**Background**

A toy works wants a battery-powered dancing robot for children from three years up. It stands on a table or smooth floor, steps from foot to foot to a tune, creeps forward and swings its arms. Lights shine in its visor, its chest and both hands. It is a cheap product: after safety, cost decides.

The works moulds its own plastics and assembles by hand. It can pay for new tools, but every moving core in a tool needs a good reason. Its assemblers don't adjust or match parts.

**Goals**

- 200,000 robots a year.
- 50 to 80 dance cycles a minute at 4.5 V, with a rocking step that a child can see.
- Hands that throw spots of coloured light on nearby surfaces.
- Arms that a child can pose without harm.
- A child who holds a leg or an arm must not stall the drive.

**Constraints**

- Power comes from three AA cells (IEC LR6, up to 14.5 by 50.5 mm), 4.5 V in all, with a running draw of 2.7 W. The cells may be reached only with a tool.
- The gift box allows 280 mm of height and 230 mm of width over the arms.
- Mass with cells is at most 550 g.
- It stands on a 10 degree slope facing any way, wherever in its step it was switched off.
- Each hand withstands a pull of 90 N along the forearm.
- Gaps between moving parts stay under 5 mm or over 12 mm, so that they can't trap a finger.
- It is for indoor use, and has to pass EN 71-1 and EN 62115.

# The design

**What the dance asks of the drive**

At the 550 g limit the robot weighs 5.4 N. If a crank of 2.5 mm lifts all of it, the shaft needs 5.4 × 2.5 = 14 mN m. A small brushed motor turns at about 9,000 rpm at its rated load, where 50 to 80 cycles a minute means a reduction between 112:1 and 180:1; under the dance's lighter load it turns faster and needs more. The harder loads come from the child: a held foot, a twisted arm and the 90 N pull.

**Feet that lift, from one motor**

Separate motors for arms and legs would allow more moves, but each adds a gear train, a driver and leads. In a cheap toy one motor has to do everything.

Legs that swing on fixed hips are the simplest choice. They never lift, though, so the robot would shuffle without rocking. I hang each leg bar on a crank pin instead, with the two cranks half a turn apart. A slot higher up the bar rides on a fixed guide pin.

- One foot rises 5 mm above the other. With the boots 56 mm apart, the body rocks atan(5/56) = 5 degrees to each side.
- The guide pin is 78.5 mm above the crankshaft and the sole 90 mm below the crank pin. The stride is 5 × (78.5 + 90)/78.5 = 11 mm.

A swinging foot pushes back as much as forward, so each boot has two axles of rollers with ratchets that turn one way only. The tyres reach 15.7 mm from the boot's middle. At 5 degrees the sole's edge, about 9 mm further out, drops 0.8 mm. The sole clears the floor by 1.2 mm, so the robot stays on its tyres.

**145:1 between the legs**

A 130-size motor lying across the body takes 36.5 mm over shaft and rear boss, and puts its pinion beside one leg. Upright, it fits a gearbox 23 mm wide over its side walls, and the height limit leaves room to stack the train below it. The price is one crown gear to turn the corner.

The stages are 8:28, 10:32, 10:34 and 10:38, all module 0.5. Together they give 144.7:1, or 62 turns a minute. With 1 mN m at the motor and an assumed efficiency of 0.62, the crankshaft gets 0.001 × 144.7 × 0.62 = 0.09 N m, six times what the lift needs.

The gears are moulded acetal. Three of them turn on 2 mm steel pins, in plain greased holes, and the last one turns with the crankshaft. The crankshaft is a sawn hexagon bar, 3.5 mm across flats. Its flats hold the two cranks exactly half a turn apart, once the assembler has picked the right one of six positions. The crank hubs are its journals.

**When a child holds on**

A stalled motor of 4 ohm takes 4.5/4 = 1.1 A and turns 5 W into heat. The 1.5 A resettable fuse would not open, so the drive has to slip. The last wheel sits on a dog with twelve sloping ridges, pressed by an 11 N spring. It rides over at about 0.1 N m; I estimate the motor's stall at 0.21 N m. In mid stroke the clutch also keeps the force at a held leg to about 0.1/0.0025 = 40 N; near the ends of the stroke it can be higher.

The arms need their own slip, since a child turns them much further than the dance does. A fork on each leg bar rocks a lever, which grips the arm's journal through an O-ring. The lever's radius of 10.5 mm turns 2.5 mm of lift into 14 degrees of swing each way. The ring slips at about 0.15 N m, so the peg sees about 0.15/0.0105 = 14 N.

**Hanging an arm for 90 N**

A steel pivot with a clip would be slim, but the hand's two wires must pass through the shoulder. I use a hollow acetal journal of 15.6 mm, keyed and screwed to the arm. Its 24 mm flange is trapped behind the body wall.

The forearm's centreline is 77 mm from the robot's middle and the wall about 43 mm, so the pull puts 90 × 34 mm = 3 N m on that wall. It is 2 mm thick there, with five ribs that lengthen the bearing and back the arm's ball.

**Shells that open straight**

Head, trunk, arms, boots and gearbox are each pairs of ABS halves that meet on one plane, with most walls 1.2 to 1.5 mm thick. Bosses and sockets lie along the pull and the bearings are half-round seats on the joint, so the tools are plain two-plate moulds. At this volume moulding is the only sensible route for them.

Only two pieces have side cores: the leg bar, for its ribbed front and the channel behind, and the roller, for the tyre's seat. Both legs share one bar, and both arms share one pair of forearm halves.

Snap hooks would save screws, but most would be undercuts and need moving cores. I accept 56 tapping screws, which is a lot of hand work. Spigots locate the halves, so nobody has to align them.

Visor, domes and chest lens are polycarbonate. The tyres are moulded TPE, the cell contacts stamped brass and the guide pin headed steel.

**Light, sound and leads**

The main board sits in the head in front of the 27 mm speaker, with the visor's blue lamp on it. Red, green and blue lamps surround a post in each hand. Behind each facet of the dome, except at the tip where its screw sits, is a convex lenslet of 20 mm radius. In polycarbonate its focal length is 20/0.585 = 34 mm, so it throws each lamp as a spot.

Leads run down through the neck, and through the hollow journals to the hands. Lugs on neck and wrist stop a child from winding them up. Connectors differ in size by duty, and neither the face nor the trunk's front carries a lead.

Motor, speaker, switch, gear pins, roller axles, O-rings, connectors, the guide pin's clip and all screws are bought.

**Building and opening it**

1. Legs, arms, gearbox and head back are built and tried as units.
2. The arms are laid in cradles in the body back, and the gearbox is screwed in with the legs already hung on it.
3. The head back goes in and the plugs are pushed home.
4. The face goes on, the shoulder inserts are laid in and the front closes everything, with screws from behind.

The same screws open it for repair. The cell door has two hooks and one captive screw.

**Check against the brief**

The changes named below are still missing from the model that follows, and all of them hold up its release.

- Dance rate: missed. It is 62 a minute at the motor's rated speed and load. The dance loads it much less, so by my stall estimate it runs at about 62 × (0.21 − 0.014)/(0.21 − 0.09) = 101; to be tested. The gear train needs a larger reduction, worked out from that test, and perhaps a longer gearbox.
- Rocking step: the body tilts 5 degrees to each side. Whether a child sees that well enough is to be tested.
- Height and width: met, 251 mm of the 280 mm allowed and 201 mm of 230 mm.
- Mass: estimated at 400 g, to be weighed.
- Running draw: 0.6 A at 4.5 V is 2.7 W, an estimate to be tested.
- Light spots: to be tested, once the hands' lamps, which the model lacks, are placed on their boards.
- Posing the arms: the O-ring slips until the arm meets its guard. The slip torque is to be tested.
- Held limb: the clutch should slip at half the stall torque. Friction may move that between 0.09 and 0.15 N m, so it is to be tested.
- Slope: missed. Facing downhill it can roll away, since its wheels turn freely forward. Facing uphill, I estimate that it tips backward at 9 to 10 degrees at the worst crank angle. It needs a longer heel against the tipping, with the rear rollers set back as far, or the heel would rub on the floor as the boot pitches. With the centre of mass about 120 mm up, 5 mm more would add 5/120 = 0.042 to the tangent and give 11 to 12 degrees. But such a heel would swing about 4 mm out behind the cell door's frame, on which the robot lies when it is put down on its back. The heel's length, and a back that suits it, are to be worked out together. Against rolling, those rollers that touch the floor at any one crank angle need a drag of over 5.4 × sin 10° = 0.94 N between them, and a test that the boots still creep. Facing across the slope it stands: at 10 + 5 degrees the centre of mass moves 120 × tan 15° = 32 mm out, inside the tyres' 28 + 15.7 = 44 mm.
- 90 N pull: missed by estimate, and still to be tested. I estimate 48 MPa in the notch of the inner elbow, where the skin may yield: common ABS does at about 40 to 45 MPa. The wall there must be thicker, by how much is to be worked out. So is the stress in the shoulder's 2 mm wall under its 3 N m.
- Finger gaps: missed. The hip openings are good, with a 3 mm fin in a 3.9 mm slit. The boot cuffs end 50 mm above the sole, so the gap over them stays above 18 mm under the hips and above 13 mm at the crotch. Cuffs 11 mm higher would close to about 7 and 2 mm there. But the boots pass each other about 6 mm apart. The clutch limits the squeeze but doesn't remove the gap. The shoulders are still to be gauged. The boots need fuller, flat inner sides that pass less than 5 mm apart; how far these must run round toe and heel is to be worked out. The forearms' rims pass the hips 77 − 23.4 − 44.5 = 9 mm away, so the hips must be slimmer or the arms further out, by over 3 mm a side.
- Cells: met. There is 14.7 mm between the bay's floor and the door's ribs for a cell of up to 14.5 mm. Between the contacts, 57 − 0.6 − 1 = 55.4 mm takes its 50.5 mm and the spring, and the door opens only with a screwdriver.
- Moving cores: on two pieces only. The roller's forms the groove that holds the tyre. The leg bar's lack a good reason so far; whether recesses along the tool's pull can replace them must be settled.
- No adjusting or matching: missed at the cranks, which fit the hexagon in six positions. They need a key that allows only one, or a press fixture that sets it.
- EN 71-1 and EN 62115: to be tested; the finger gaps must be settled first.
- Cost: not costed. Tool cavities and assembly time for 200,000 robots a year must be planned and priced before release.

design.py (build123d, millimetres) builds the pieces and their assembly, and ends with product, the parts list, where each made piece names the folder of its shop programs. Its other words: bodies: what moves as one, the first standing still; joins: how the copies of a body hold; joints: a tree, each at 0 in the pose drawn; holds_by: the pair that keeps a setting, or hand, or load; stops: copies that meet at the end of a range; loops: pins that close a linkage; couples: gears, screws, belts and cables; cables: drawn only; order: each copy with the way it comes from, and how far; show: about six seconds of the product at work; along: threaded on before the wire is fixed; yearly: how many are made in a year; spec: the ratings, loads, sizes and flows of such a product; turn: leaves its place by turning; drives: what moves each axis. Part 1 of 3:

FILE: design.py
"""Dancing light-up toy robot: one motor works both legs and both arms; visor, chest and both hands light up."""
import math
from bisect import bisect
from functools import cache
from itertools import accumulate

from build123d import *


def sin(angle):
    return math.sin(math.radians(angle))


def cos(angle):
    return math.cos(math.radians(angle))


def tan(angle):
    return math.tan(math.radians(angle))


# ---------------------------------------------------------------- sizes
# In its own frame the robot stands upright and faces -y; +x is its left. Every half shell lies on its parting plane XY
# and is pulled along Z; its Y is the height above the soles. A row of a sculpted form is
# (Y, from X, to X, height over the parting, fullness) or, for head and trunk, (Y, half width, front, back, fullness).
HEIGHT = 250

# Mouldings and their screws
WALL = 1.5
DRAFT = 1.5
GAP = 0.15  # between an insert and its seat
TOP = 56  # tools and ribs run out to this height, past every shell
SCREW, LONG, SHORT = 2.3, 8, 6  # tapping screw for plastics and its two lengths
HEAD_D, WASHER_D = 4.4, 8  # pan head and washer head
PILOT, PILOT_DEPTH, CLEAR = 1.8, 17, 2.6
BOSS, SPIGOT, SPIGOT_LONG, LEAD_IN = 4.8, 4.4, 1.2, 0.4
WELL, WELL_BORE, WELL_FLOOR = 7.6, 5, 3.2

# Helmet
SKULL = ((192, 21, 21, 22, 2.1), (199, 27.5, 28.5, 29.5, 2), (208, 30, 31.3, 32.5, 1.9), (218, 30.4, 31.5, 33.5, 1.9), (227, 29.3, 29.5, 32, 1.9),
         (235, 26.2, 25.5, 28, 1.9), (241, 21.3, 20, 22, 2), (245, 14.8, 13, 14.5, 2), (247, 9, 7, 7.5, 2), (247.7, 4, 2.5, 2.5, 2))
JAW = ((183.5, 8, 11, 11, 2.1), (186.5, 13, 15, 16, 2.1), (189.5, 19, 27, 22, 2), (193.5, 26, 31.5, 28, 2), (199, 29.3, 32.3, 34.5, 2), (203, 31.5, 31.3, 36.5, 2.1),
       (206.5, 32.5, 30.2, 37, 2.15), (210.5, 29.6, 27.5, 34.5, 2.1))
JAW_EDGE = [(36, 178), (36, 201.5), (27, 211.5)]
JAW_NOTCH = [(16.5, 197), (21.5, 213)]  # where the jaw gives way to the visor
CREST = ((226, 31.8, 30.4, 34.8, 2.05), (232, 30, 28.2, 32.6, 2.05), (239.5, 25.5, 24.2, 26.8, 2.05), (245, 19.3, 16.6, 19, 2), (248.5, 12.3, 9.5, 11, 2), (250.3, 4.5, 3, 3, 2))
CREST_EDGE = [(12.4, 229), (13.4, 245), (9.5, 252)]
BROW = ((226, -30, 30, 30.3, 2.05), (238.5, -26.2, 26.2, 24.8, 2.05), (252, -22, 22, 18.9, 2.05))  # the flat with which the crest comes down to the visor
CHEEK, CHEEK_SINK = [(11, 182), (19.5, 193), (23.5, 214)], 0.5  # between the cheeks the jaw lies deeper
CROWN, CROWN_RISE = [(18, 226), (20.6, 250)], 0.7
EAR_AT, EAR_TALL, EAR_DEEP, EAR_RISE = 213, 20.5, (21.5, 27), 1.4
CHIN = ((184, -4, 4, 26.5, 5), (186, -5.6, 5.6, 30, 5), (190, -6.1, 6.1, 32.5, 5), (193.5, -5.2, 5.2, 34, 5), (195.3, -3.4, 3.4, 33, 5))
VISOR = [(11.8, 197.8), [(13.3, 203), (14.4, 208.4), (17.2, 212), (21.3, 215.5)], [(21.5, 217.5), (20.3, 223.5), (17.2, 228.2), (12.2, 231.1), (6, 232.5)]]
VISOR_SEAT, VISOR_SCREWS = 13.5, [(0, 237), (0, 193.4)]
DIFFUSER_T = 1.2
NECK_D, NECK_FLANGE, NECK_FOOT, NECK_SEAT = 20, 23, 180.2, 183.5
NECK_KEY = 3.6  # a lug before and behind keeps the head from winding up its wires
HELMET_SCREWS = [(25.6, 212), (-25.6, 212), (14.5, 238.5), (-14.5, 238.5)]
SPEAKER_D, SPEAKER_AT, SPEAKER_SEAT, SPEAKER_RIM = 27, 222, 21.5, 2.5
SPEAKER_SCREWS = [(16.2, SPEAKER_AT), (-16.2, SPEAKER_AT)]
BOARD_T, BOARD_W, BOARD_H, BOARD_AT, BOARD_SEAT = 1, 42, 38, 215, 9
BOARD_HOLES = [(12.5, -11.5), (-12.5, -11.5)]

# Trunk
CHEST = ((141, 46, 38, 34, 2.5), (147, 49.5, 42.5, 36, 2.4), (156, 52, 45.5, 37, 2.3), (165, 53, 43.5, 36.5, 2.3), (175, 52, 36.3, 32.5, 2.5),
         (183, 49, 23.5, 23, 2.8), (188, 46, 13, 13, 3), (191, 43, 6, 6, 3), (192.3, 40, 2.5, 2.5, 3))
ABDOMEN = ((99, 37, 36, 32.5, 2.5), (110, 38.5, 37.3, 33, 2.5), (121, 41.8, 37.6, 33.5, 2.5), (135, 47, 38.6, 34, 2.5), (147, 48, 39, 34, 2.5), (166, 48.5, 38, 33, 2.5))
PELVIS = ((68.5, 13, 25, 16, 2.4), (71, 23, 36, 23, 2.4), (78, 34, 40, 29.5, 2.4), (86, 41, 42, 33.5, 2.4), (95, 43.5, 43, 35, 2.3), (102, 44.5, 42.7, 35.3, 2.3),
          (108, 43.5, 41.8, 35, 2.3), (116, 40, 40, 34.8, 2.3))
CHEST_EDGE = [[(4, 146.4), (13, 147.2), (24, 148.7), (34, 151.3), (42, 154.8), (49, 159.4), (58, 168)], (58, 200)]
WAIST_EDGE = [(52, 60), [(52, 105), (42, 108.2), (34, 110.6), (23, 112.6), (8, 113.5)]]
THIGH = ((70, 11, 23, 14, 2.4), (72.5, 21.8, 34.3, 21.7, 2.4), (79, 32.6, 38.2, 28, 2.4), (86, 39.2, 40.2, 31.7, 2.4), (94.5, 41.3, 40.9, 33, 2.3), (101, 45.4, 43.8, 36.3, 2.3), (109, 47, 45.2, 37.5, 2.3))
THIGH_EDGE = [(11, 62), [(11.5, 74), (13.4, 84), (16.6, 91), (22, 97), (29, 100.8), (40, 102.5), (52, 102.6)], (52, 62)]
HIP_CUT = [(13.5, 60), (15.5, 73.6), (50, 76), (50, 60)]  # a finger's room over the boot's cuff at the top of its step
SLOT_AHEAD, SLOT_PLAY = 16.5, 0.45  # the opening for the leg bar: its length before the parting, and its room at each side
PANEL_SINK = 1.55
SADDLE = [(8.5, NECK_SEAT), (38.8, 199.9)]
SCOOP = [[(2.5, 181.6), (6, 183), (9, 185.6)], (20, 197)]
HOSE_FOOT, HOSE_STEP, HOSE_BEADS, BEAD_R = (5.2, 176.2, 33.3), (2.15, 1.65, -2.8), 6, 2.8
STRAP, STRAP_RISE = [(23.8, 180.6), (45, 176.3), (45, 184.5), (35, 182.8), (23, 183.8)], 1.1
PADS = [(30.3, 6), (38.3, 4.5)]  # on top of each shoulder: place, length
LENS_AT, LENS_D, LENS_FACE, LENS_R, LENS_RISE, BEZEL_D = 149.6, 20.5, 49.3, 12.8, 2.6, 24.6
BEZEL_BEVEL = 1.2
LENS_SEAT, LENS_EAR = 27.5, 15.6
RIBS, RIB_RISE = [
    [(9, 144.9), (32, 146.3), (34.5, 147.9), (37, 149.6), (56, 151.2), (56, 164), (9, 152)],
    [(9, 141.3), (34, 142), (37, 144.3), (56, 143.2), (56, 150.2), (37.3, 148.6), (32.3, 145.3), (9, 143.9)],
    [(6, 138.2), (30.8, 135.4), (34.3, 137.5), (56, 133.4), (56, 142.2), (37.3, 143.3), (34.3, 141), (6, 140.2)],
    [(6, 135.4), (22, 132.8), (33, 129.6), (56, 125), (56, 132.4), (34.5, 136.4), (31, 134.4), (6, 137.2)],
    [(34, 128.4), (38, 123.5), (56, 116), (56, 124)]], 1.1
PLATES, PLATE_RISE = [
    [(7.6, 134), (6, 115), (24.5, 114.2), (26.5, 130.6), (23.4, 131.4), (23.2, 129.3), (14, 130.2), (14.2, 133), ],
    [(27.2, 121.6), (46, 116.5), (46, 118.8), (37, 122.6), (33, 128.4), (28, 130.2)],
    [(26, 113.8), (46, 108.6), (46, 115.5), (27, 120.5)]], 0.6
PLATE_POCKET = [(13.4, 117.4), (21.4, 116.6), (22.4, 123.8), (14.2, 125)]
BUCKLE = [(4.6, 114.8), (6.3, 136)]
PANEL_WINDOW = [(19.5, 115.5), (32, 114), (35.5, 124), (35.5, 147), (17.5, 144), (12, 133), (19.5, 129)]  # in the wall behind the panel
BELLY_WINDOW = [(8.5, 116.5), (8.5, 130)]
PANEL_SCREWS, PANEL_SEAT = [(14, 124), (-14, 124)], 29
WIRE_CLIP, WIRE_SHELF = (17.5, 183), 180.8  # hold each hand's wires, and carry them over the leg bar
BODY_SCREWS = [(s * x, y) for x, y in ((31, 184.5), (39.5, 131), (37, 101)) for s in (1, -1)]

# Shoulder guards: a roof lofted outward, and the bevel round its mouth lofted upward
GUARD_ROOF = ((38, 150, 190.5, 12, 2.4, 2.4), (43, 140, 191.5, 21, 2.5, 2.4), (49, 137, 193, 26, 2.6, 2.05), (56, 136, 194.2, 28, 2.6, 1.95), (64, 139, 194.9, 25.5, 2.6, 2),
              (73, 150, 194.5, 20, 2.5, 2.1), (81, 164, 192.3, 13.5, 2.4, 2.2), (86, 175, 190, 8.5, 2.2, 2.2), (89, 181, 188.3, 4, 2, 2))
GUARD_RIM = ((132, 20, 48.5, 42, 2), (140, 20, 54.5, 42, 2), (147, 20, 59.5, 42, 2), (158, 20, 64, 42, 2), (168, 20, 69.5, 42, 2), (178, 20, 77.5, 42, 2), (187.5, 20, 88, 42, 2), (202, 20, 97, 42, 2))
MOUTH_AT, MOUTH_D = 160.5, 40.6
PARTITION_X, PARTITION_PAD = 43.2, 44  # outer face of the wall behind the ball: below the journal, and where it carries the arm
PARTITION = [(42, 200), (42, 143), (52, 133), (52.9, 133.9), (PARTITION_X, 143.6), (PARTITION_X, 152), (PARTITION_PAD, 154.5), (PARTITION_PAD, 200)]
PARTITION_RIBS = (-8.3, -5, 0, 5, 8.3)  # above the shoulder's axis
CAP_FOOT, CAP_LEAN = (43, 183), 19  # where the black shoulder insert starts, and how its seat rises outward
SHOULDER_CAP = ((0, -16.5, 16.5, 6.8, 2.3), (5, -17.7, 17.7, 8.2, 2.3), (11, -17.2, 17.2, 8.5, 2.3), (20, -14.3, 14.3, 6.3, 2.3), (27, -10, 10, 3.9, 2.3), (31.5, -6, 6, 2.1, 2.3), (33.3, -2.8, 2.8, 1.2, 2.3))
CAP_GRIP = WALL + 0.15  # an insert's boss through the wall
SHOULDER_CAP_PEGS = (14, 22)  # screw boss and locating peg

CELL_D, CELL_LONG, CELL_PITCH = 14.3, 50.3, 15.2
BAY_AT, BAY_LONG, BAY_WIDE, BAY_FLOOR, BAY_LEDGE = 122, 57, 46.4, 19.5, 35.4
CELL_HIGH, BAY_RIM = BAY_FLOOR + CELL_D / 2, BAY_LEDGE + WALL + 0.6
DOOR_W, DOOR_H, DOOR_AT, DOOR_TABS, DOOR_SCREW, DOOR_CUP = 51, 73, 125, (13, -13), 156.5, 1.9
FRAME_W, FRAME_H = DOOR_W + 9.5, DOOR_H + 12  # round the door, and long enough to cover the pockets of its hooks
STRIP, CONTACT_W, CONTACT_H, BUTTON_D, BUTTON_H = 0.3, 12.3, 12, 3.5, 1
CONTACT_SLOT, LIP, DIMPLE_D, DIMPLE_H, DIMPLE_AT = 1, 2, 0.8, 0.8, 3
TAB_W, TAB_LONG, BARB_W, BARB_LONG, BARB_RISE = 5, 11.5, 2, 7, 8.5  # through the bay's floor, with a lanced barb that springs out under it
BARB_AT = -WALL - 0.15 - BARB_LONG / 2
SPRING_D, SPRING_WIRE, SPRING_FREE = 8, 0.6, 10
SPRING_LONG = BAY_LONG - 2 * STRIP - BUTTON_H - CELL_LONG
SWITCH_AT, SWITCH_SEAT, SWITCH_HOLES, SWITCH_TRAVEL, SWITCH_FACE = 81.5, 20, 7.5, 3, 28

# Arms
SHOULDER_Z, BALL_X, BALL_D, TUBE_D = 163, 61, 34, 26
ELBOW_OUT, ELBOW_BACK = 16, 11
ELBOW_R, ELBOW_TURN = math.hypot(ELBOW_OUT, ELBOW_BACK), math.degrees(math.atan2(ELBOW_BACK, ELBOW_OUT))
ARM_MEAN = 28  # forward lean of the forearms at mid swing
BALL_FLAT, BALL_SCREW, KEY_LONG, KEY_WIDE, KEY_DEEP = 15, (3, 6.5), 12.4, 4.8, 2.9
JOURNAL_D, JOURNAL_BORE, JOURNAL_END, JOURNAL_SCREW, JOURNAL_WIRES = 15.6, 11.2, 41.8, 1.5, -4
JOURNAL_FLANGE, FLANGE_T, DRUM_D, DRUM_END = 24, 2, 14, 8.3
RING_CORD, RING_SEAT, RING_ROOM = 1.5, 16.6, 2.2  # O-ring 14 x 1.5, squeezed 13%: the arm slips on its lever at about 0.15 N m
RING_STEP = 1.2  # a step on the journal keeps the O-ring inside the lever's seat, wherever the lever floats
RING_FLOOR = FLANGE_T + RING_STEP + RING_ROOM  # of that seat
WRIST_D, WRIST_LONG, WRIST_FLANGE = 20, 2.2, 23
LEVER_R, LEVER_T, LEVER_D, PEG_D, PEG_BOSS = 10.5, 2, 19.6, 4, 5.6
TAIL_R, TAIL_W, TAIL_STOP = 17, 3, 6.6  # the lever's tail swings between two ribs
FOREARM = [(13.6, -0.5), (14.2, -8), [(15.6, -9.5), (17.8, -15), (19.3, -24), (19.6, -32), (19.2, -37.5)], (23.2, -38.8), (23.4, -43), (21.2, -43.3)]
FOREARM_PLATE = [(8.6, -38), (8.6, -33), (6, -18), (3.6, -10)]
FOREARM_RAMP = [(-9.5, 8), (-10.5, 16.4), (-18, 18.4), (-18.3, 19.2), (-33, 23.2), (-38.4, 21.6), (-38.4, 8)]
FOREARM_PAD = [(10, -36.5), (15.2, -36.5), (15.2, -21), (12.5, -19), (10.5, -11.5), (6.5, -11.5), (10, -24)]
VENTS = [(-24.3, 4.6), (-27, 6.2), (-29.7, 7.8)]
KNOB_AT, KNOB_D, KNOB_OUT, RIVET_AT = -29.6, 13, 22, -4
KNOB_FACE, KNOB_SLOT = 10, 0.6  # a groove round the face would be an undercut, so the face stands on a step
FOREARM_SCREWS = [(0, -14), (0, -29)]
DOME_AT, DOME_R, DOME_SKIRT, DOME_FLANGE, FACET_R = -45.6, 21, 5.6, 22, 20.8
LENSLET_T, LENSLET_R = 1.7, 20  # behind each flat facet: a converging lens of 34 mm focal length, which throws each lamp as a spot
DOME_KEY = 4  # two notches in the flange keep the dome from winding up its wires
FACET_RINGS = [(0, 1, 0), (21.5, 6, 0), (38, 6, 30), (44, 6, 0), (61, 15, 0), (80, 15, 12)]  # lean from the tip, count, start
POST_D, POST_FOOT, POST_TOP = 5.6, -5.6, 17
HAND_BOARD_D = 34

MODULE, BACKLASH, SHIFT = 0.5, 0.08, 0.3
MOTOR_TEETH, CROWN_TEETH, PINION_TEETH, WHEEL_TEETH = 8, 28, 10, (32, 34, 38)
GEAR_Y, CRANK_Z, CRANK_R, CRANK_ANGLE = -9.5, 92, 2.5, 30  # the right crank is that far behind bottom centre
AXLE_Z = list(accumulate([CRANK_Z, *(MODULE * (PINION_TEETH + n) / 2 for n in WHEEL_TEETH[::-1])]))[:0:-1]
WHEEL_X = [(-0.6, 1.2), (-3.5, -1.1), (-9.6, -4.8)]
CROWN_X = (1.75, 2.9, 4.1)  # tooth tips, tooth roots, back
PIN_D, PIN_LONG, HUB_D, CHAMBER, CASE_DEEP, CASE_WALL = 2, 24, 4, 10.2, 11.5, 1.2
PINION_LONG, GATE_SUNK = 7, 0.4  # the pinion is pressed on until it is flush with the shaft's end
TIGHT_BORE = 1.95
MOTOR_Z, MOTOR_W, MOTOR_T, MOTOR_LONG, MOTOR_SHAFT = AXLE_Z[0] + 13.5, 20, 15, 25, 9.5  # 130 motor
SHAFT_AF, SHAFT_END = 3.5, 20.5  # hexagon bar
CRANK_X, CRANK_HUB, CRANK_PIN, CRANK_T, CRANK_COLLAR = 20, 7.4, 5, 2.4, 8
CLUTCH_TEETH, CLUTCH_R, CLUTCH_TOOTH = 12, (4.4, 6.8), (2.2, 0.3, 0.65)  # ridges on the dog: foot, top, height
CLUTCH_FACE, DOG_D, DOG_PILOT, DOG_END, DOG_BORE = WHEEL_X[2][0] + 1.4, 14, 5.8, -5.9, SHAFT_AF - 0.05
WEB_T, SLEEVE_D, SLEEVE_BORE, SLEEVE_END = 2, 5.8, 4.2, -0.6  # of the last wheel, whose bore clears the hexagon's corners
CLUTCH_WIRE, CLUTCH_COILS, CLUTCH_FREE, SLIP_NM = 0.7, 5, 13.7, 0.1  # the spring presses with 11 N, and the wheel rides over at that torque
GUIDE_Z, GUIDE_D, GUIDE_HEAD, GUIDE_HEAD_T, GUIDE_TIP, GUIDE_GROOVE, GUIDE_GROOVE_W = 170.5, 2.8, 5, 1.2, 2, 2.3, 0.65
CASE_SCREWS, CASE_MOUNTS = [(14.8, 155), (-14.8, 155), (0, 77.2)], [(s * 16, y) for y in (100.5, 144) for s in (1, -1)]
MOUNT_SEAT = 9  # where the gearbox's feet stand on the bosses of the back
CHEST_BOARD_W, CHEST_BOARD_H, CHEST_BOARD_SEAT, CHEST_HOLES = 21, 18, 14.7, [(7, 0), (-7, 0)]  # on the gearbox, behind the lens

# Legs; a leg's origin is the middle of its crank eye
BOOT_X, BAR_W, BAR_T, BAR_POCKET, BAR_RIBBED = 28, 10, 6.2, 1, (-18.5, -39.5)
BAR_BACK, BAR_FOOT = 4.4, -64
LEG_T, EYE_D, EYE_LONG, FLANGE_TOP = 3, 12.2, 5, 68
FIN_AHEAD, FIN_BEHIND = (-5.9, -17.5), (9.2, -19)  # lower corners of the fins that guard the hip's opening
EYE_Y, EYE_Z = CRANK_R * sin(CRANK_ANGLE), CRANK_R * cos(CRANK_ANGLE)
SOLE_TO_EYE = CRANK_Z - EYE_Z
LEG_FLOAT = 0.2  # on each side
GUIDE_END, CRANK_FACE = BOOT_X + LEG_T / 2 + LEG_FLOAT, BOOT_X - EYE_LONG / 2 - LEG_FLOAT - CRANK_X
CRANK_END = CRANK_FACE + EYE_LONG + 2 * LEG_FLOAT
GUIDE_UP, FORK_UP = GUIDE_Z - CRANK_Z, SHOULDER_Z - CRANK_Z + 0.3

# Boots; a row's two fullnesses are those of toe and heel
BOOT = ((0, -52, 28, 23.4, 2.8, 5), (12, -52, 26.5, 23.6, 2.8, 4.6), (22, -52.5, 24.5, 23.4, 2.8, 3.8), (30, -42, 23, 22.5, 2.6, 3.2), (37, -30.5, 21, 20.6, 2.6, 2.8),
        (42, -21.5, 19, 17.8, 2.3, 2.4), (45.5, -15, 16.5, 15, 2.1, 2.1))
CUFF = ((38, -16.8, 16.5, 16, 2.1), (50, -12.8, 13.2, 13.6, 2.1), (62, -8.3, 9.8, 11.2, 2.1))
HEEL, HEEL_FULL = ((-1, -50, 43.4, 24.2, 5), (12, -50, 38, 24.2, 5), (24, -50, 31, 23.9, 5)), (4.6, 9)  # outer and inner half
HEEL_EDGE = [(-30, -3), (-30, 18), (-8, 13.5), (5, 12.5), (12, 21), (48, 21), (48, -3)]
TOE = ((-1, -59.5, -6, 24, 2.4, 5), (12, -59.3, -6, 24, 2.4, 5), (24, -56.4, -6, 23.6, 2.4, 5))
TOE_EDGE = [(-64, -3), (-64, 22.3), (-40, 22.3), (-35, 18.5), (-29, 18.5), (-26, 11), (-26, -3)]
BAND, BAND_RISE = [(-64, -3), (-64, 12.3), (-21, 10), (-19, 8), (-19, -3)], 0.8
SOLE = [(-66, 5.2), (-30, 1.2), (48, 1.2), (48, 50.3), (-66, 50.3)]  # the cuff ends low enough to keep a finger's room under the pelvis
TONGUE, TONGUE_RISE = [(-34, 36.5), (-26.5, 33), (-6, 21), (4, 30), (4, 48), (-34, 48)], 0.7
INSTEP_FOOT, INSTEP_LEAN = (-27.5, 33.4), 23.5
BOOT_CAP = ((0, -15, 15, 5.2, 3), (7, -15.8, 15.8, 6.6, 3), (15, -15.5, 15.5, 7, 3), (21, -14, 14, 6.2, 3), (25, -11, 11, 4, 2.6), (27.3, -6, 6, 1.5, 2.4))
BOOT_CAP_PEGS = (11, 19)
ANKLE_RINGS = [(4.5, 29.5, 19.5, 27.4), (-4.5, 13.5, 14, 26), (14, 16.5, 10, 25.9)]  # place, height, diameter, how far out
ANKLE_PLATE = [[(-3, 20), (-7.6, 26), (-9, 31.5)], (-14, 31.8), (-14, 34.8), [(-8.4, 35), (-5.6, 39), (0, 42)], (15, 39), (17, 26)]
BOOT_SCREWS, CUFF_SCREW = [(-41, 13), (15, 27)], (0, 37.5)
ROLLERS, ROLLER_D, ROLLER_HUB, ROLLER_FLOAT = (-22, 27), 13, 9.2, 0.7  # two axles in each boot
TYRE_X, TYRE_W, AXLE_LONG, STUB_D, STUB_LONG = 12.2, 3.5, 32, 4.5, 2.8  # a roller near each edge of the sole keeps the rocking boot on its tyres
TYRE_SEAT, TYRE_LIP_D, TYRE_LIP_T = ROLLER_HUB + 0.3, 10.6, 0.8  # the tyre is stretched over the lip, and lies between it and the ratchet
RATCHET_D, RATCHET_TEETH, RATCHET_W, RATCHET_DEEP = 11, 18, 2, 0.7


# ---------------------------------------------------------------- forms that the mouldings are built from
def flowing(rows, count):
    """Rows at even steps, on smooth curves that pass through the given ones and never overshoot them."""
    steps = [math.hypot(b[0] - a[0], max(abs(q - p) for p, q in zip(a[1:4], b[1:4]))) for a, b in zip(rows, rows[1:])]
    rates = [[(q - p) / h for p, q in zip(a, b)] for a, b, h in zip(rows, rows[1:], steps)]
    slopes = [rates[0], *([2 * p * q / (p + q) if p * q > 0 else 0 for p, q in zip(a, b)] for a, b in zip(rates, rates[1:])), rates[-1]]
    run, out = [0, *accumulate(steps)], []
    for i in range(count):
        s = run[-1] * i / (count - 1)
        k = min(bisect(run, s), len(steps)) - 1
        t, h = (s - run[k]) / steps[k], steps[k]
        out.append([(1 + 2 * t) * (1 - t) ** 2 * a + t * (1 - t) ** 2 * h * p + t * t * (3 - 2 * t) * b + t * t * (t - 1) * h * q
                    for a, b, p, q in zip(rows[k], rows[k + 1], slopes[k], slopes[k + 1])])
    return out


def grown(rows, grow, count=16):
    """The rows of the same form with a layer of that thickness put on all round, or taken off."""
    fine, out = flowing(rows, 60 * (count - 1) + 1), []
    first, last = fine[0][0], fine[-1][0]
    for row in fine[::60] if grow else []:
        y = first - grow + (row[0] - first) * (last - first + 2 * grow) / (last - first)
        near = [(r, math.copysign(math.sqrt(max(grow ** 2 - (r[0] - y) ** 2, 0)), grow)) for r in fine if abs(r[0] - y) <= abs(grow) + 1e-9]
        pick = max if grow > 0 else min
        out.append([y, -pick(d - r[1] for r, d in near), pick(r[2] + d for r, d in near), max(pick(r[3] + d for r, d in near), 0.5), *row[4:]])
    return out or fine[::60]


def arch(slope, tilt, y, x0, x1, high, *full):
    """One section of a hull: an arch over x0 to x1 that leans in by slope and along Y by tilt. full: 2 is an ellipse, 4 nearly square."""
    mid, half = (x0 + x1) / 2, (x1 - x0) / 2
    lean = min(slope * high, 0.4 * half)
    points = []
    for k in range(13):
        across, up, power = cos(15 * k), abs(sin(15 * k)) * (k < 12), full[-1 if k < 6 else 0]
        reach = (abs(across) ** power + up ** power) ** (-1 / power)
        points.append(Vector(mid + (half - lean * up * reach) * across * reach, y + tilt * high * up * reach, high * up * reach))
    ways = [Vector(-lean, way * high * tilt, way * high) * math.radians(15) for way in (1, -1)]
    return Edge.make_spline(points, ways, parameters=list(range(13)), scale=False)


@cache
def hull(rows, grow=0.0):
    """Half of a sculpted form, standing on the parting plane XY: lofted along Y through rows (y, x0, x1, height, fullness)."""
    rows = grown(rows, grow)
    near = [(rows[max(k - 1, 0)], rows[min(k + 1, len(rows) - 1)]) for k in range(len(rows))]
    steep = [min(math.hypot(1, max(abs(b[1] - a[1]), abs(b[2] - a[2])) / (b[0] - a[0])), 3) for a, b in near]
    tilts = [tan(0.7) * (1 - 2 * k / (len(rows) - 1)) for k in range(len(rows))]  # draft for both ends
    skin = Shell.make_loft([Wire([arch(tan(DRAFT) * s, tilt, *row)]) for row, s, tilt in zip(rows, steep, tilts)]).faces()[0]
    ends = [min(skin.edges(), key=lambda e: abs((e @ 0.5).Y - row[0])) for row in (rows[0], rows[-1])]
    chords = [Edge.make_line(e @ 0, e @ 1) for e in ends]
    base = Face(Wire([*chords, *(e for e in skin.edges() if e not in ends)]))
    return Solid(Shell([skin, base, *(Face(Wire(pair)) for pair in zip(ends, chords))])).fix()


def outline(runs, z=0.0, grow=0.0):
    """A closed outline: a point is a corner, a list of points a smooth curve."""
    runs = [run if isinstance(run, list) else [run] for run in runs]
    points = [Vector(*p) for run in runs for p in run]
    way = math.copysign(1, sum(a.cross(b).Z for a, b in zip(points, points[1:] + points[:1])))
    moved = []
    for before, p, after in zip(points[-1:] + points[:-1], points, points[1:] + points[:1]):
        a, b = ((q - r).normalized().cross(Vector(0, 0, way)) for q, r in ((p, before), (after, p)))
        moved.append(p + (a + b) * (grow / (1 + a.dot(b))) + Vector(0, 0, z))
    edges, k = [], 0
    for run in runs:
        if len(run) > 1:
            edges.append(Edge.make_spline(moved[k:k + len(run)], parameters=list(accumulate([0, *((b - a).length for a, b in zip(points[k:], points[k + 1:k + len(run)]))]))))
        k += len(run)
        edges.append(Edge.make_line(moved[k - 1], moved[k % len(moved)]))
    return Wire(edges)


def prism(runs, z0, z1, draft=DRAFT, grow=0.0, true_at=0.0):
    """An outline drawn along the pull from z0 to z1. It has its size at true_at, and narrows upward by the draft."""
    return Solid.make_loft([outline(runs, z, grow - (z - true_at) * tan(draft)) for z in (z0, z1)], ruled=True)


def both_sides(runs):
    """The whole of a symmetric outline, from its half on +x."""
    flip = lambda run: [(-x, y) for x, y in run[::-1]] if isinstance(run, list) else (-run[0], run[1])
    return [*runs, *map(flip, runs[::-1])]


def handed(shape, side):
    return shape if side > 0 else shape.mirror(Plane.YZ)


def pair(shape):
    return [shape, handed(shape, -1)]


def half(rows, back):
    """The front or the back half of a form that is symmetric from side to side."""
    return tuple((y, -wide, wide, deep[back], full) for y, wide, *deep, full in rows)


def peg(d, z0, z1, draft=0.5):
    """A round peg, or the pin that cores a hole: d across at z0, narrowing toward z1 by the draft."""
    at, long = Plane((0, 0, z0), x_dir=(1, 0, 0), z_dir=(0, 0, z1 - z0)), abs(z1 - z0)
    return Solid.make_cone(d / 2, d / 2 - long * tan(draft), long, at) if draft else Solid.make_cylinder(d / 2, long, at)


def block(wide, long, z0, z1, r=0.0, draft=0.5):
    """A block with corners of radius r: wide by long at z0, narrowing toward z1 by the draft."""
    with BuildPart() as part:
        for z, less in ((z0, 0), (z1, abs(z1 - z0) * tan(draft))):
            with BuildSketch(Plane.XY.offset(z)):
                RectangleRounded(wide - 2 * less, long - 2 * less, r - less) if r else Rectangle(wide - 2 * less, long - 2 * less)
        loft(ruled=True)
    return part.part


def hexagon(*sections):
    """A hexagon bar, or the pin that cores its hole, through sections of (Z, size across the flats)."""
    with BuildPart() as part:
        for z, across in sections:
            with BuildSketch(Plane.XY.offset(z)):
                RegularPolygon(across / 2, 6, major_radius=False)
        loft(ruled=True)
    return part.part


def sideways(runs, wide=140):
    """An outline of (Y, Z) drawn right across along X."""
    return Solid.extrude(Face(Plane.YZ.offset(-wide / 2) * outline(runs)), (wide, 0, 0))


def turned(runs, axis=Axis.Y):
    """Half a body of revolution, standing on the parting plane."""
    way = 1 if axis == Axis.X else -1
    return Solid.revolve(Face(outline(runs)), 180, Axis((0, 0, 0), axis.direction * way))


def trough(d, x0, x1, draft=2):
    """Half a cylinder along X on the parting plane, with drafted ends: a bearing seat, or the boss round it."""
    less = d / 2 * tan(draft)
    return turned([(x0, 0), (x1, 0), (x1 - less, d / 2), (x0 + less, d / 2)], Axis.X)


@cache
def boss(z0=0.0):
    """A screw boss that ends at z0 and grows out of whatever wall it meets."""
    return peg(BOSS, z0, TOP, -0.5) - peg(PILOT, z0, z0 + PILOT_DEPTH)


@cache
def spigot(z0=0.0):
    """The end of a boss that crosses the parting and locates the other half."""
    end = z0 - SPIGOT_LONG
    return peg(SPIGOT, 0, end + LEAD_IN) + peg(SPIGOT - 0.02, end + LEAD_IN, end, 45) - peg(PILOT, 0, end, 0)


@cache
def well(z0=0.0):
    """The tube round a screw's recess, with the socket for the spigot and the screw's hole."""
    return peg(WELL, z0, TOP, -0.5) - peg(SPIGOT + 0.3, z0, z0 + SPIGOT_LONG) - peg(CLEAR, z0, z0 + WELL_FLOOR + 0.3, 0)


def recess(z0=0.0):
    return peg(WELL_BORE, z0 + WELL_FLOOR, TOP, -0.5)


def shell(skin, room, spigots=(), side=1):
    """A half shell: its outside less its inside, with the spigots that reach into the other half."""
    with BuildPart() as part:
        add(skin)
        add(room, mode=Mode.SUBTRACT)
        if spigots:
            add(list(spigots))
        if side < 0:
            mirror(about=Plane.YZ, mode=Mode.REPLACE)
    return part.part


def spigots(places):
    return [Pos(x, y) * spigot() for x, y in places]


# ---------------------------------------------------------------- head
def ear_plate(back, grow=0.0):
    """The side of the helmet that stands proud, as a prism across the head."""
    deep = EAR_DEEP[back] + grow
    arc = [(EAR_AT + (EAR_TALL + grow - 0.03 * deep * sin(a)) * cos(a), deep * sin(a)) for a in range(0, 91, 15)]
    return sideways([arc, (EAR_AT - 13, deep - 0.5), (EAR_AT - 14, 0)])


def jaw(back, grow=0.0):
    form = hull(half(JAW, back), grow) & prism(both_sides(JAW_EDGE), 0, 42, draft=11 if back else 4, grow=grow)
    return form if back else form - (prism(both_sides(CHEEK), 14, 40, draft=-3, grow=-grow, true_at=22) - hull(half(JAW, back), grow - CHEEK_SINK))


def crest(back, grow=0.0):
    form = hull(half(CREST, back), grow) & prism(both_sides(CREST_EDGE), 0, 40, draft=2, grow=grow)
    return form if back else form & hull(BROW, grow)


def neck(inside):
    """The stub under the helmet, whose flange is trapped under the body's saddle."""
    r, flange = NECK_D / 2, NECK_FLANGE / 2
    if inside:
        return turned([(0, NECK_FOOT - 0.7), (r - WALL, NECK_FOOT - 0.2), (r - WALL, 192), (0, 192.5)])
    return turned([(0, NECK_FOOT - 0.2), (flange, NECK_FOOT + 0.2), (flange, NECK_FOOT + 1.5), (r, NECK_FOOT + 1.6), (r, 190), (0, 190.5)])


def neck_key(grow=0.0):
    return Pos(0, NECK_SEAT) * block(NECK_KEY + 2 * grow, 5, NECK_D / 2 - 1, NECK_FLANGE / 2 - 0.3 + grow, draft=3)


@cache
def helmet_skin(back):
    skull = half(SKULL, back)
    with BuildPart() as part:
        add(jaw(back))
        if not back:
            add(prism(both_sides(JAW_NOTCH), 20, 36, draft=-38, true_at=28), mode=Mode.SUBTRACT)
        add(hull(skull))
        add(hull(skull, CROWN_RISE) & prism(both_sides(CROWN), 0, 40, draft=3))
        add(crest(back))
        add(hull(skull, EAR_RISE) & ear_plate(back))
        add([neck(False), neck_key()])
        if back:
            with Locations(*HELMET_SCREWS):
                add(recess(), mode=Mode.SUBTRACT)
            for k in range(-2, 3):  # sound slots
                add(Pos(0, SPEAKER_AT + 3.6 * k - 4) * block(17 - 1.5 * k * k, 1.2, 24, 40, 0.5, -3), mode=Mode.SUBTRACT)
        else:
            add(hull(CHIN))
            add(prism(both_sides(VISOR), 10, 40, draft=0, grow=GAP), mode=Mode.SUBTRACT)
    return part.part


@cache
def helmet_room(back):
    skull = half(SKULL, back)
    with BuildPart() as part:
        add(jaw(back, -WALL))
        if not back:
            add(prism(both_sides(JAW_NOTCH), 18, 36, draft=-38, grow=2.2, true_at=28), mode=Mode.SUBTRACT)
        add(hull(skull, -WALL + 0.2))
        add([crest(back, -WALL), hull(skull, EAR_RISE - WALL) & ear_plate(back, -WALL)])
        add(neck(True))
        if not back:
            add(hull(CHIN, -WALL))
        with Locations(*HELMET_SCREWS):
            add(well() if back else boss(), mode=Mode.SUBTRACT)
        if back:
            with Locations((0, SPEAKER_AT)):  # the speaker's seat
                add(peg(SPEAKER_D + 2.8, SPEAKER_SEAT - 2, 40, -1) - peg(SPEAKER_D + 0.3, SPEAKER_SEAT - 2, SPEAKER_SEAT) - peg(SPEAKER_D - 2, SPEAKER_SEAT, 40, 1), mode=Mode.SUBTRACT)
            with Locations(*SPEAKER_SCREWS):
                add(boss(SPEAKER_SEAT - SPEAKER_RIM), mode=Mode.SUBTRACT)
            with Locations(*((x, BOARD_AT + y) for x, y in BOARD_HOLES)):
                add(boss(BOARD_SEAT), mode=Mode.SUBTRACT)
        else:
            with Locations(*VISOR_SCREWS):
                add(boss(VISOR_SEAT + WALL), mode=Mode.SUBTRACT)
    return part.part


def make_helmet_front():
    return shell(helmet_skin(False), helmet_room(False), spigots(HELMET_SCREWS))


def make_helmet_back():
    return shell(helmet_skin(True), helmet_room(True))


def screw_ears(places, z0, z1, wide):
    """A strip with round ends from one screw to the other."""
    (_, a), (_, b) = places
    return Pos(0, (a + b) / 2) * block(wide, abs(a - b) + wide, z0, z1, wide / 2 - 0.1, 1)


@cache
def visor_skin():
    with BuildPart() as part:
        add(hull(half(SKULL, False), 0.25) & prism(both_sides(VISOR), VISOR_SEAT, 40, draft=0.6, true_at=VISOR_SEAT))
        add(screw_ears(VISOR_SCREWS, VISOR_SEAT, VISOR_SEAT + WALL, 6))
    return part.part


@cache
def visor_room():
    with BuildPart() as part:
        add(hull(half(SKULL, False), 0.25 - WALL) & prism(both_sides(VISOR), VISOR_SEAT, 40, draft=0.6, grow=-1.3, true_at=VISOR_SEAT))
        with Locations(*VISOR_SCREWS):
            add(peg(CLEAR, VISOR_SEAT, VISOR_SEAT + WALL, 0))
    return part.part


def make_visor():
    return shell(visor_skin(), visor_room())


def make_diffuser():
    """A clear plate behind the visor, with a field of little lenses that break up the blue light."""
    with BuildPart() as part:
        add(screw_ears(VISOR_SCREWS, 0, DIFFUSER_T, 6))
        add(Pos(0, BOARD_AT + 1) * block(24, 26, 0, DIFFUSER_T, 6, 1))
        with Locations((0, BOARD_AT + 1, DIFFUSER_T)):
            with GridLocations(3, 3, 5, 6):
                Cone(1.1, 0.4, 0.5, align=(Align.CENTER, Align.CENTER, Align.MIN))
        with Locations(*VISOR_SCREWS):
            Cylinder(CLEAR / 2, 4, mode=Mode.SUBTRACT)
    return part.part


# ---------------------------------------------------------------- trunk
@cache
def guard(grow=0.0):
    roof = hull(GUARD_ROOF, grow).mirror(Plane((0, 0, 0), z_dir=(1, -1, 0)))
    return roof & hull(GUARD_RIM, grow)


def mouth():
    """The opening through which the arm leaves its guard."""
    return Pos(0, MOUTH_AT) * trough(MOUTH_D, 48, 88)


def on_cap_seat(along, up=0.0):
    return CAP_FOOT[0] + along * cos(CAP_LEAN) - up * sin(CAP_LEAN), CAP_FOOT[1] + along * sin(CAP_LEAN) + up * cos(CAP_LEAN)


def cap_notch(grow=0.0):
    return prism([CAP_FOOT, on_cap_seat(52), (CAP_FOOT[0], 215)], 0, 34, draft=-0.6, grow=grow)


def cap_keys(pegs):
    """Half seats for an insert's screw boss and its peg, through a wall that lies below X = 0, and a lead-in for the screw's washer."""
    lead_in = Pos(0, pegs[0]) * Rot(0, 0, 90) * sideways([(WALL - 0.5, 0), (WALL + 1, 0), (WALL + 1, 1.8), (WALL + 0.1, 1.8)], WASHER_D + 0.6)
    return [*(Pos(0, at) * trough(d + 0.3, -4, 0.2, 3) for at, d in zip(pegs, (BOSS, 2.6))), lead_in]


def chest_edge(grow=0.0):
    return prism(both_sides(CHEST_EDGE), 0, 50, draft=2, grow=grow, true_at=32)


def waist_edge(grow=0.0):
    return prism(both_sides(WAIST_EDGE), 0, 50, draft=2, grow=grow, true_at=30)


def saddle(grow=0.0):
    return prism(both_sides(SADDLE), 0, 44, draft=-1, grow=grow)


def scoop(grow=0.0):
    return prism(both_sides(SCOOP), 13.6 - grow, 44, draft=-13, grow=grow, true_at=13)


def hips(grow=0.0):
    return pair(prism(HIP_CUT, 0, 48, draft=-2, grow=grow))


def leg_slot(back):
    """The opening that guides the leg bar sideways, and the slit at each end in which its fin runs: no gap in it takes a 5 mm rod."""
    def opening(wide, deep):
        x = wide / 2 + SLOT_PLAY
        return prism([(BOOT_X - x, 72), (BOOT_X - x, 87), (BOOT_X + x, 87), (BOOT_X + x, 73)], 0, deep, draft=2.1, true_at=deep)

    return [opening(LEG_T, 3.1)] if back else [opening(BAR_W, SLOT_AHEAD), opening(LEG_T, SLOT_AHEAD - FIN_AHEAD[0] - BAR_T / 2)]


def arm_cradle():
    """A rib behind the journal's flange, which holds the arm up while the body is open, and the two stops for the lever's tail."""
    x = JOURNAL_END - FLANGE_T - 0.9
    rib = Pos(x, SHOULDER_Z) * block(1, JOURNAL_FLANGE, 0, 34, draft=-0.6) - Pos(0, SHOULDER_Z) * trough(LEVER_D + 0.8, x - 3, x + 3)
    return [rib, *(Pos(x - 1.8, SHOULDER_Z + k * (TAIL_STOP + 0.6)) * block(3.6, 1.2, TAIL_R - 3.5, 34, draft=-0.6) for k in (1, -1))]


def pelvis(back, grow=0.0):
    """The trunks, with a sunk thigh at each side."""
    thighs = pair(prism(THIGH_EDGE, 0, 50, draft=-2, grow=-grow, true_at=30))
    return (hull(half(PELVIS, back), grow) & waist_edge(grow)).cut(*(thigh - hull(half(THIGH, back), grow) for thigh in thighs))


def bezel(grow=0.0):
    d, shoulder = BEZEL_D + 2 * grow, LENS_FACE - BEZEL_BEVEL
    return Pos(0, LENS_AT) * (peg(d + 6.4, LENS_FACE - 18, shoulder, 9) + peg(d + 1, shoulder, LENS_FACE, 45))


def door_frame(grow=0.0):
    return Pos(0, DOOR_AT) * block(FRAME_W + 2 * grow, FRAME_H + 2 * grow, 16, BAY_RIM + 2 * grow, 7.2 + grow, 7)


def bay_bottom():
    return BAY_AT - BAY_LONG / 2


def contact_places():
    """End (1 at the top), middle and width of each contact."""
    return [(end, end * x, wide) for end in (1, -1) for x, wide in ((-CELL_PITCH / 2, CONTACT_W + CELL_PITCH), (CELL_PITCH, CONTACT_W))]


def cell_bay():
    """What the mould's cavity side cuts out of the back: door recess, bay, contact slots."""
    with BuildPart() as part:
        with Locations((0, DOOR_AT)):
            add(block(DOOR_W + 0.4, DOOR_H + 0.4, BAY_LEDGE, 44, 3.2, -1))
        with Locations((0, BAY_AT)):
            add(block(BAY_WIDE, BAY_LONG - 4, BAY_FLOOR, 40, draft=-0.5))
        for end, x, wide in contact_places():
            with Locations((x, BAY_AT + end * (BAY_LONG - CONTACT_SLOT) / 2)):
                add(block(wide - 0.11, CONTACT_SLOT, BAY_FLOOR, 40, draft=-0.5))
                add(block(TAB_W + 0.6, CONTACT_SLOT, BAY_FLOOR - 3, BAY_FLOOR, draft=0))  # way for the tab
            with Locations((x, BAY_AT + end * (BAY_LONG / 2 - 1.7))):
                add(block(wide - 2 * LIP, 2, BAY_FLOOR, 40, draft=-0.5))
        with Locations((CELL_PITCH / 2, BAY_AT), (-CELL_PITCH / 2, BAY_AT)):  # ribs between the cells
            add(block(1.8, 40, BAY_FLOOR - 1, BAY_FLOOR + 4.2, draft=4), mode=Mode.SUBTRACT)
        with Locations(*((x, DOOR_AT - DOOR_H / 2 + 1.3) for x in DOOR_TABS)):
            add(block(7, 3, BAY_LEDGE - 2.6, 40, draft=-1))
        with Locations((0, DOOR_SCREW)):
            add(peg(8.2, BAY_LEDGE - DOOR_CUP, 40, -1))
            add(peg(5, BAY_LEDGE - DOOR_CUP - 1, 40, -1))
            add(peg(PILOT, BAY_LEDGE, BAY_LEDGE - 11, 0))
    return part.part


@cache
def body_skin(back):
    with BuildPart() as part:
        add(hull(half(CHEST, back)) & chest_edge())
        add(hull(half(ABDOMEN, back), 0 if back else -PANEL_SINK))
        add(pelvis(back))
        add(hips(), mode=Mode.SUBTRACT)
        if not back:
            add(pair(hull(half(CHEST, back), STRAP_RISE) & prism(STRAP, 0, 40, draft=1, true_at=24)))
            add(scoop(), mode=Mode.SUBTRACT)
            for k in range(HOSE_BEADS):
                add(pair(Pos(Vector(HOSE_FOOT) + Vector(HOSE_STEP) * k) * bead()))
            add(bezel())
        for x, long in PADS:
            add(pair(Pos(x, 191) * block(long, 4.2, 0, 5.5, 1.2, 5)))
        add(pair(guard()))
        add(pair(cap_notch()), mode=Mode.SUBTRACT)
        add(saddle(), mode=Mode.SUBTRACT)
        if back:
            add(door_frame())
            add(cell_bay(), mode=Mode.SUBTRACT)
            with Locations((0, SWITCH_AT)):
                add(block(18, 7, SWITCH_FACE, 40, 2.5, -2), mode=Mode.SUBTRACT)
                add(block(5.4 + SWITCH_TRAVEL, 4.6, SWITCH_FACE - 3, 30, draft=-1), mode=Mode.SUBTRACT)
            with Locations(*BODY_SCREWS):
                add(recess(), mode=Mode.SUBTRACT)
        else:
            with Locations((0, LENS_AT)):
                add(peg(LENS_D + 0.1, 30, 52, -0.6), mode=Mode.SUBTRACT)
            with Locations(*PANEL_SCREWS):
                add(peg(BOSS + 0.3, PANEL_SEAT, 44, -1), mode=Mode.SUBTRACT)
    return part.part


@cache
def bead():
    """One link of the hose round the neck; its flank runs back into the chest."""
    with BuildPart() as part:
        with BuildSketch(Plane.XZ):
            with BuildLine():
                nose = CenterArc((0, 0), BEAD_R, 3, 87)
                Polyline(nose @ 1, (0, -14), (BEAD_R + 0.7, -14), nose @ 0)
            make_face()
        revolve(axis=Axis.Z)
    return Rot(0, 0, 140) * part.part


def wire_guide(back):
    """A rib in each half; the back one has the slot that grips the pair of wires, and a shelf."""
    x, y = WIRE_CLIP
    with BuildPart() as part:
        add(Pos(x, WIRE_SHELF + 3.5) * block(1, 8, 0, 36, draft=-0.6))
        if back:
            add(Pos(x + 3.5, WIRE_SHELF) * block(8, 1, 0, 36, draft=-0.6))
            add(Pos(x, y) * block(3, 1, 0, 2.1, draft=1), mode=Mode.SUBTRACT)
    return part.part

@cache
def body_room(back):
    with BuildPart() as part:
        add(hull(half(CHEST, back), -WALL) & chest_edge(-WALL))
        add(hull(half(ABDOMEN, back), -WALL if back else -WALL - PANEL_SINK + 0.2))
        add(pelvis(back, -WALL))
        add(hips(WALL), mode=Mode.SUBTRACT)
        if back:
            add(door_frame(-WALL))
        for opening in leg_slot(back):
            add(pair(opening))
        add(pair(guard(-WALL)))
        add(pair(mouth()))
        add(pair(cap_notch(WALL)), mode=Mode.SUBTRACT)
        add(saddle(WALL), mode=Mode.SUBTRACT)
        add(turned([(0, NECK_FOOT), (NECK_D / 2 + GAP, NECK_FOOT + 0.4), (NECK_D / 2 + GAP, 186), (0, 186.8)]))
        add(neck_key(GAP))
        for key in cap_keys(SHOULDER_CAP_PEGS):
            add(pair(Pos(*CAP_FOOT) * Rot(0, 0, CAP_LEAN - 90) * handed(key, -1)))
        add(pair(prism(PARTITION, 0, 40, draft=-0.5)), mode=Mode.SUBTRACT)
        for up in PARTITION_RIBS:  # ribs that lengthen the shoulder's bearing and back the ball's flat
            add(pair(Pos(PARTITION_X + 1, SHOULDER_Z + up) * block(2 * (BALL_X - BALL_FLAT - PARTITION_X - 1.3), 1, 0, 34, draft=-0.6)), mode=Mode.SUBTRACT)
        add(pair(Pos(0, SHOULDER_Z) * trough(JOURNAL_D + 0.3, 40.5, 48)))
        with Locations(*BODY_SCREWS):
            add(well() if back else boss(), mode=Mode.SUBTRACT)
        add(pair(wire_guide(back)), mode=Mode.SUBTRACT)
        if back:
            add(Pos(0, DOOR_AT) * block(DOOR_W + 5, DOOR_H + 5, BAY_LEDGE - WALL - 0.3, 44, 5, -2), mode=Mode.SUBTRACT)
            add(Pos(0, BAY_AT) * block(BAY_WIDE + 2 * WALL, BAY_LONG + 2 * WALL, BAY_FLOOR - WALL, 44, 2, -0.5), mode=Mode.SUBTRACT)
            add(Pos(0, DOOR_SCREW) * (peg(BOSS, BAY_LEDGE - 9, 44, -0.5) + peg(10.6, BAY_LEDGE - DOOR_CUP - 2.2, 44, -1)), mode=Mode.SUBTRACT)
            with Locations(*((x, DOOR_AT - DOOR_H / 2 - 0.3) for x in DOOR_TABS)):  # the door's tabs hook in here
                add(block(8.4, 5.4, 20, BAY_LEDGE, draft=3))
            add(Pos(0, SWITCH_AT) * block(22, 10, SWITCH_FACE - WALL, 44, 3.5, -2), mode=Mode.SUBTRACT)
            with Locations((SWITCH_HOLES, SWITCH_AT), (-SWITCH_HOLES, SWITCH_AT)):
                add(boss(SWITCH_SEAT) & peg(2 * BOSS, 0, SWITCH_FACE - WALL + 0.5, 0), mode=Mode.SUBTRACT)
            with Locations(*CASE_MOUNTS):
                add([boss(MOUNT_SEAT), Pos(0, 0, MOUNT_SEAT) * spigot()], mode=Mode.SUBTRACT)
            (x, low), (_, high) = CASE_MOUNTS[::2]
            add(pair(Pos(x, (low + high) / 2) * block(1, high - low - 3, MOUNT_SEAT + 0.5, BAY_FLOOR, draft=-0.6)), mode=Mode.SUBTRACT)  # braces the gearbox's bosses
            for rib in arm_cradle():
                add(pair(rib), mode=Mode.SUBTRACT)
        else:
            add(scoop(WALL + 0.2), mode=Mode.SUBTRACT)
            add([*pair(prism(PANEL_WINDOW, 14, 40, draft=4, true_at=28)), prism(both_sides(BELLY_WINDOW), 14, 40, draft=4, true_at=34)])
            add(Pos(0, LENS_AT) * peg(BEZEL_D + 1.6, 30, LENS_FACE - 5, 9))
            with Locations((0, LENS_AT + LENS_EAR), (0, LENS_AT - LENS_EAR)):
                add(boss(LENS_SEAT + WALL), mode=Mode.SUBTRACT)
            with Locations(*PANEL_SCREWS):
                add(peg(WELL + 0.2, PANEL_SEAT - WALL, 44, -1) - peg(CLEAR, PANEL_SEAT - WALL, PANEL_SEAT + 0.3, 0), mode=Mode.SUBTRACT)
    return part.part


def make_body_front():
    return shell(body_skin(False), body_room(False), spigots(BODY_SCREWS))


def make_body_back():
    return shell(body_skin(True), body_room(True))


@cache
def panel_skin():
    belly = half(ABDOMEN, False)
    with BuildPart() as part:
        add(hull(belly))
        for runs in RIBS:
            add(pair(hull(belly, RIB_RISE) & prism(runs, 0, 42, draft=0.5, true_at=20)))
        plates = [prism(runs, 0, 42, draft=0.5, true_at=30) for runs in PLATES]
        plates[0] -= prism(PLATE_POCKET, 0, 42, draft=-0.5, true_at=30)
        for plate in plates:
            add(pair(hull(belly, PLATE_RISE) & plate))
        add(hull(belly, RIB_RISE - 0.2) & prism(both_sides(BUCKLE), 0, 42, draft=0.5, true_at=38))
    return part.part


@cache
def panel_room():
    """The body front as the panel meets it."""
    with BuildPart() as part:
        add(hull(half(ABDOMEN, False), GAP - PANEL_SINK))
        add([chest_edge(GAP), waist_edge(GAP), bezel(GAP)])
        add(pair(guard(0.25)))
        with Locations(*PANEL_SCREWS):
            add(boss(PANEL_SEAT), mode=Mode.SUBTRACT)
    return part.part


def make_abdomen_panel():
    return shell(panel_skin(), panel_room())


def lens_screws():
    return [(0, LENS_EAR), (0, -LENS_EAR)]


def make_chest_lens():
    """A red cup: its rim shows round the domed face, and two ears hold it from behind."""
    r, high = LENS_D / 2, LENS_FACE + 0.3 - LENS_SEAT
    with BuildPart() as part:
        add(screw_ears(lens_screws(), 0, WALL, 6))
        Cylinder(r - 1, 2 * WALL + 1, mode=Mode.SUBTRACT)
        with BuildSketch(Plane.XZ):
            with BuildLine():
                outside = CenterArc((0, high + LENS_RISE - LENS_R), LENS_R, 50, 40)
                inside = CenterArc((0, high + LENS_RISE - LENS_R), LENS_R - WALL, 40, 50)
                Polyline(outside @ 0, (r - 1.7, high), (r - 0.05, high), (r + 0.15, 0), (r - 1.35, 0), inside @ 0)
                Line(inside @ 1, outside @ 1)
            make_face()
        revolve(axis=Axis.Z)
        with Locations(*lens_screws()):
            Cylinder(CLEAR / 2, 2 * WALL, mode=Mode.SUBTRACT)
    return part.part


def cap_skin(rows, end=None):
    return hull(rows) & end if end else hull(rows)


def cap_room(rows, pegs, end=None):
    with BuildPart() as part:
        add(hull(rows[:-1], -1.3) & end if end else hull(rows[:-1], -1.3))
        add(Pos(0, pegs[0]) * boss(), mode=Mode.SUBTRACT)
        add(Pos(0, pegs[1]) * peg(2.6, 0, 20, -0.5), mode=Mode.SUBTRACT)
    return part.part


def cap_pegs(pegs):
    return [Pos(0, pegs[0]) * (peg(BOSS, 0, -CAP_GRIP) - peg(PILOT, 0, -CAP_GRIP, 0)), Pos(0, pegs[1]) * peg(2.6, 0, -WALL + 0.2)]


def cap_end(lean, inset):
    """Keeps an insert clear of the wall that it butts against."""
    return sideways([(inset, 0), (inset + 20 * tan(lean), 20), (50, 20), (50, 0)])


def shoulder_cap_forms():
    return cap_skin(SHOULDER_CAP, cap_end(CAP_LEAN, GAP)), cap_room(SHOULDER_CAP, SHOULDER_CAP_PEGS, cap_end(CAP_LEAN, 1.6))


def make_shoulder_insert():
    return shell(*shoulder_cap_forms(), cap_pegs(SHOULDER_CAP_PEGS))


def boot_cap_forms():
    return cap_skin(BOOT_CAP, cap_end(3, GAP)), cap_room(BOOT_CAP, BOOT_CAP_PEGS, cap_end(3, 1.6))


def make_boot_insert():
    return shell(*boot_cap_forms(), cap_pegs(BOOT_CAP_PEGS))


def make_cell_door():
    foot = -DOOR_H / 2
    with BuildPart() as part:
        add(block(DOOR_W, DOOR_H, 0, WALL, 3, 1))
        with Locations((0, DOOR_SCREW - DOOR_AT)):
            add(peg(7.8, 0, -DOOR_CUP, 1))
            add(peg(WELL_BORE, -0.3, 3, -1), mode=Mode.SUBTRACT)
            Cylinder(CLEAR / 2, 8, mode=Mode.SUBTRACT)
        for x in DOOR_TABS:  # hooks that reach under the rim of the recess
            add(Pos(x, foot) * sideways([(2.2, 0), (2.1, -1.6), (-1.2, -1.6), (-1.7, -1.2), (-1.7, -0.4), (0, -0.2), (0, 0)], 6))
        with Locations((0, 0, WALL)):  # grip lines
            with GridLocations(1, 3, 1, 3):
                add(block(18, 1.2, 0, 0.4, 0.5, 5))
        with Locations((0, BAY_AT - DOOR_AT + 14), (0, BAY_AT - DOOR_AT - 14)):  # ribs that keep the cells down
            add(block(BAY_WIDE - 4, 1, 0, CELL_HIGH + CELL_D / 2 + 0.4 - BAY_LEDGE))
    return part.part


def contact_outline(bridge):
    """A contact in the flat: its lower edge stands on the bay's floor, and its tab goes through; the end contacts' leads are soldered to it."""
    w = (CONTACT_W + CELL_PITCH * bridge) / 2
    t = TAB_W / 2
    tab = [(-t, 0), (-t, 1 - TAB_LONG), (1 - t, -TAB_LONG), (t - 1, -TAB_LONG), (t, 1 - TAB_LONG), (t, 0)]
    return [(-w, 1), (-w + 0.5, 0), *tab, (w - 0.5, 0), (w, 1), (w, CONTACT_H), (-w, CONTACT_H)]


def contact_forms(bridge):
    """Place, top diameter and height of each emboss: a button for each cell, and two dimples that wedge the plate in its slot."""
    edge = (CONTACT_W + CELL_PITCH * bridge) / 2 - 1.8
    return [*(((x, CELL_D / 2), BUTTON_D, BUTTON_H) for x in ((-CELL_PITCH / 2, CELL_PITCH / 2) if bridge else (0,))), *(((x, DIMPLE_AT), DIMPLE_D, DIMPLE_H) for x in (-edge, edge))]


def make_contact(bridge):
    with BuildPart() as part:
        with BuildSketch():
            Polygon(*contact_outline(bridge), align=None)
        extrude(amount=STRIP)
        for at, d, high in contact_forms(bridge):
            with Locations(at):
                add(peg(d + 2 * high, STRIP, STRIP + high, 45))
                add(peg(d + 2 * high, 0, high, 45), mode=Mode.SUBTRACT)
        with Locations((0, BARB_AT)):
            Box(BARB_W, BARB_LONG, 2, mode=Mode.SUBTRACT)
        root = BARB_AT - BARB_LONG / 2
        y, z = root + BARB_LONG * cos(BARB_RISE), BARB_LONG * sin(BARB_RISE)
        add(sideways([(root, 0), (y, z), (y, z + STRIP), (root, STRIP)], BARB_W - 0.04))
    return part.part


def make_bridge_contact():
    return make_contact(True)


def make_end_contact():
    return make_contact(False)


def make_cell_spring():
    return make_ring(SPRING_D, SPRING_D - 2 * SPRING_WIRE, SPRING_LONG)


def make_switch_cap():
    with BuildPart() as part:
        add(block(6, 6.4, 0, 1.2, 0.8))
        add(block(5, 4.2, 1.2, 6, 0.8, 1))
        add(block(2.96, 2.46, 0, 3, draft=0), mode=Mode.SUBTRACT)
    return part.part


# ---------------------------------------------------------------- arms
# The upper arm's halves part in the plane of its elbow, which leaves the ball outward and backward.
JOURNAL = Rot(0, ELBOW_TURN - 90, 0)  # Z along the shoulder's axis, inward, as the back half has it
JOURNAL_LONG = BALL_X - BALL_FLAT - JOURNAL_END
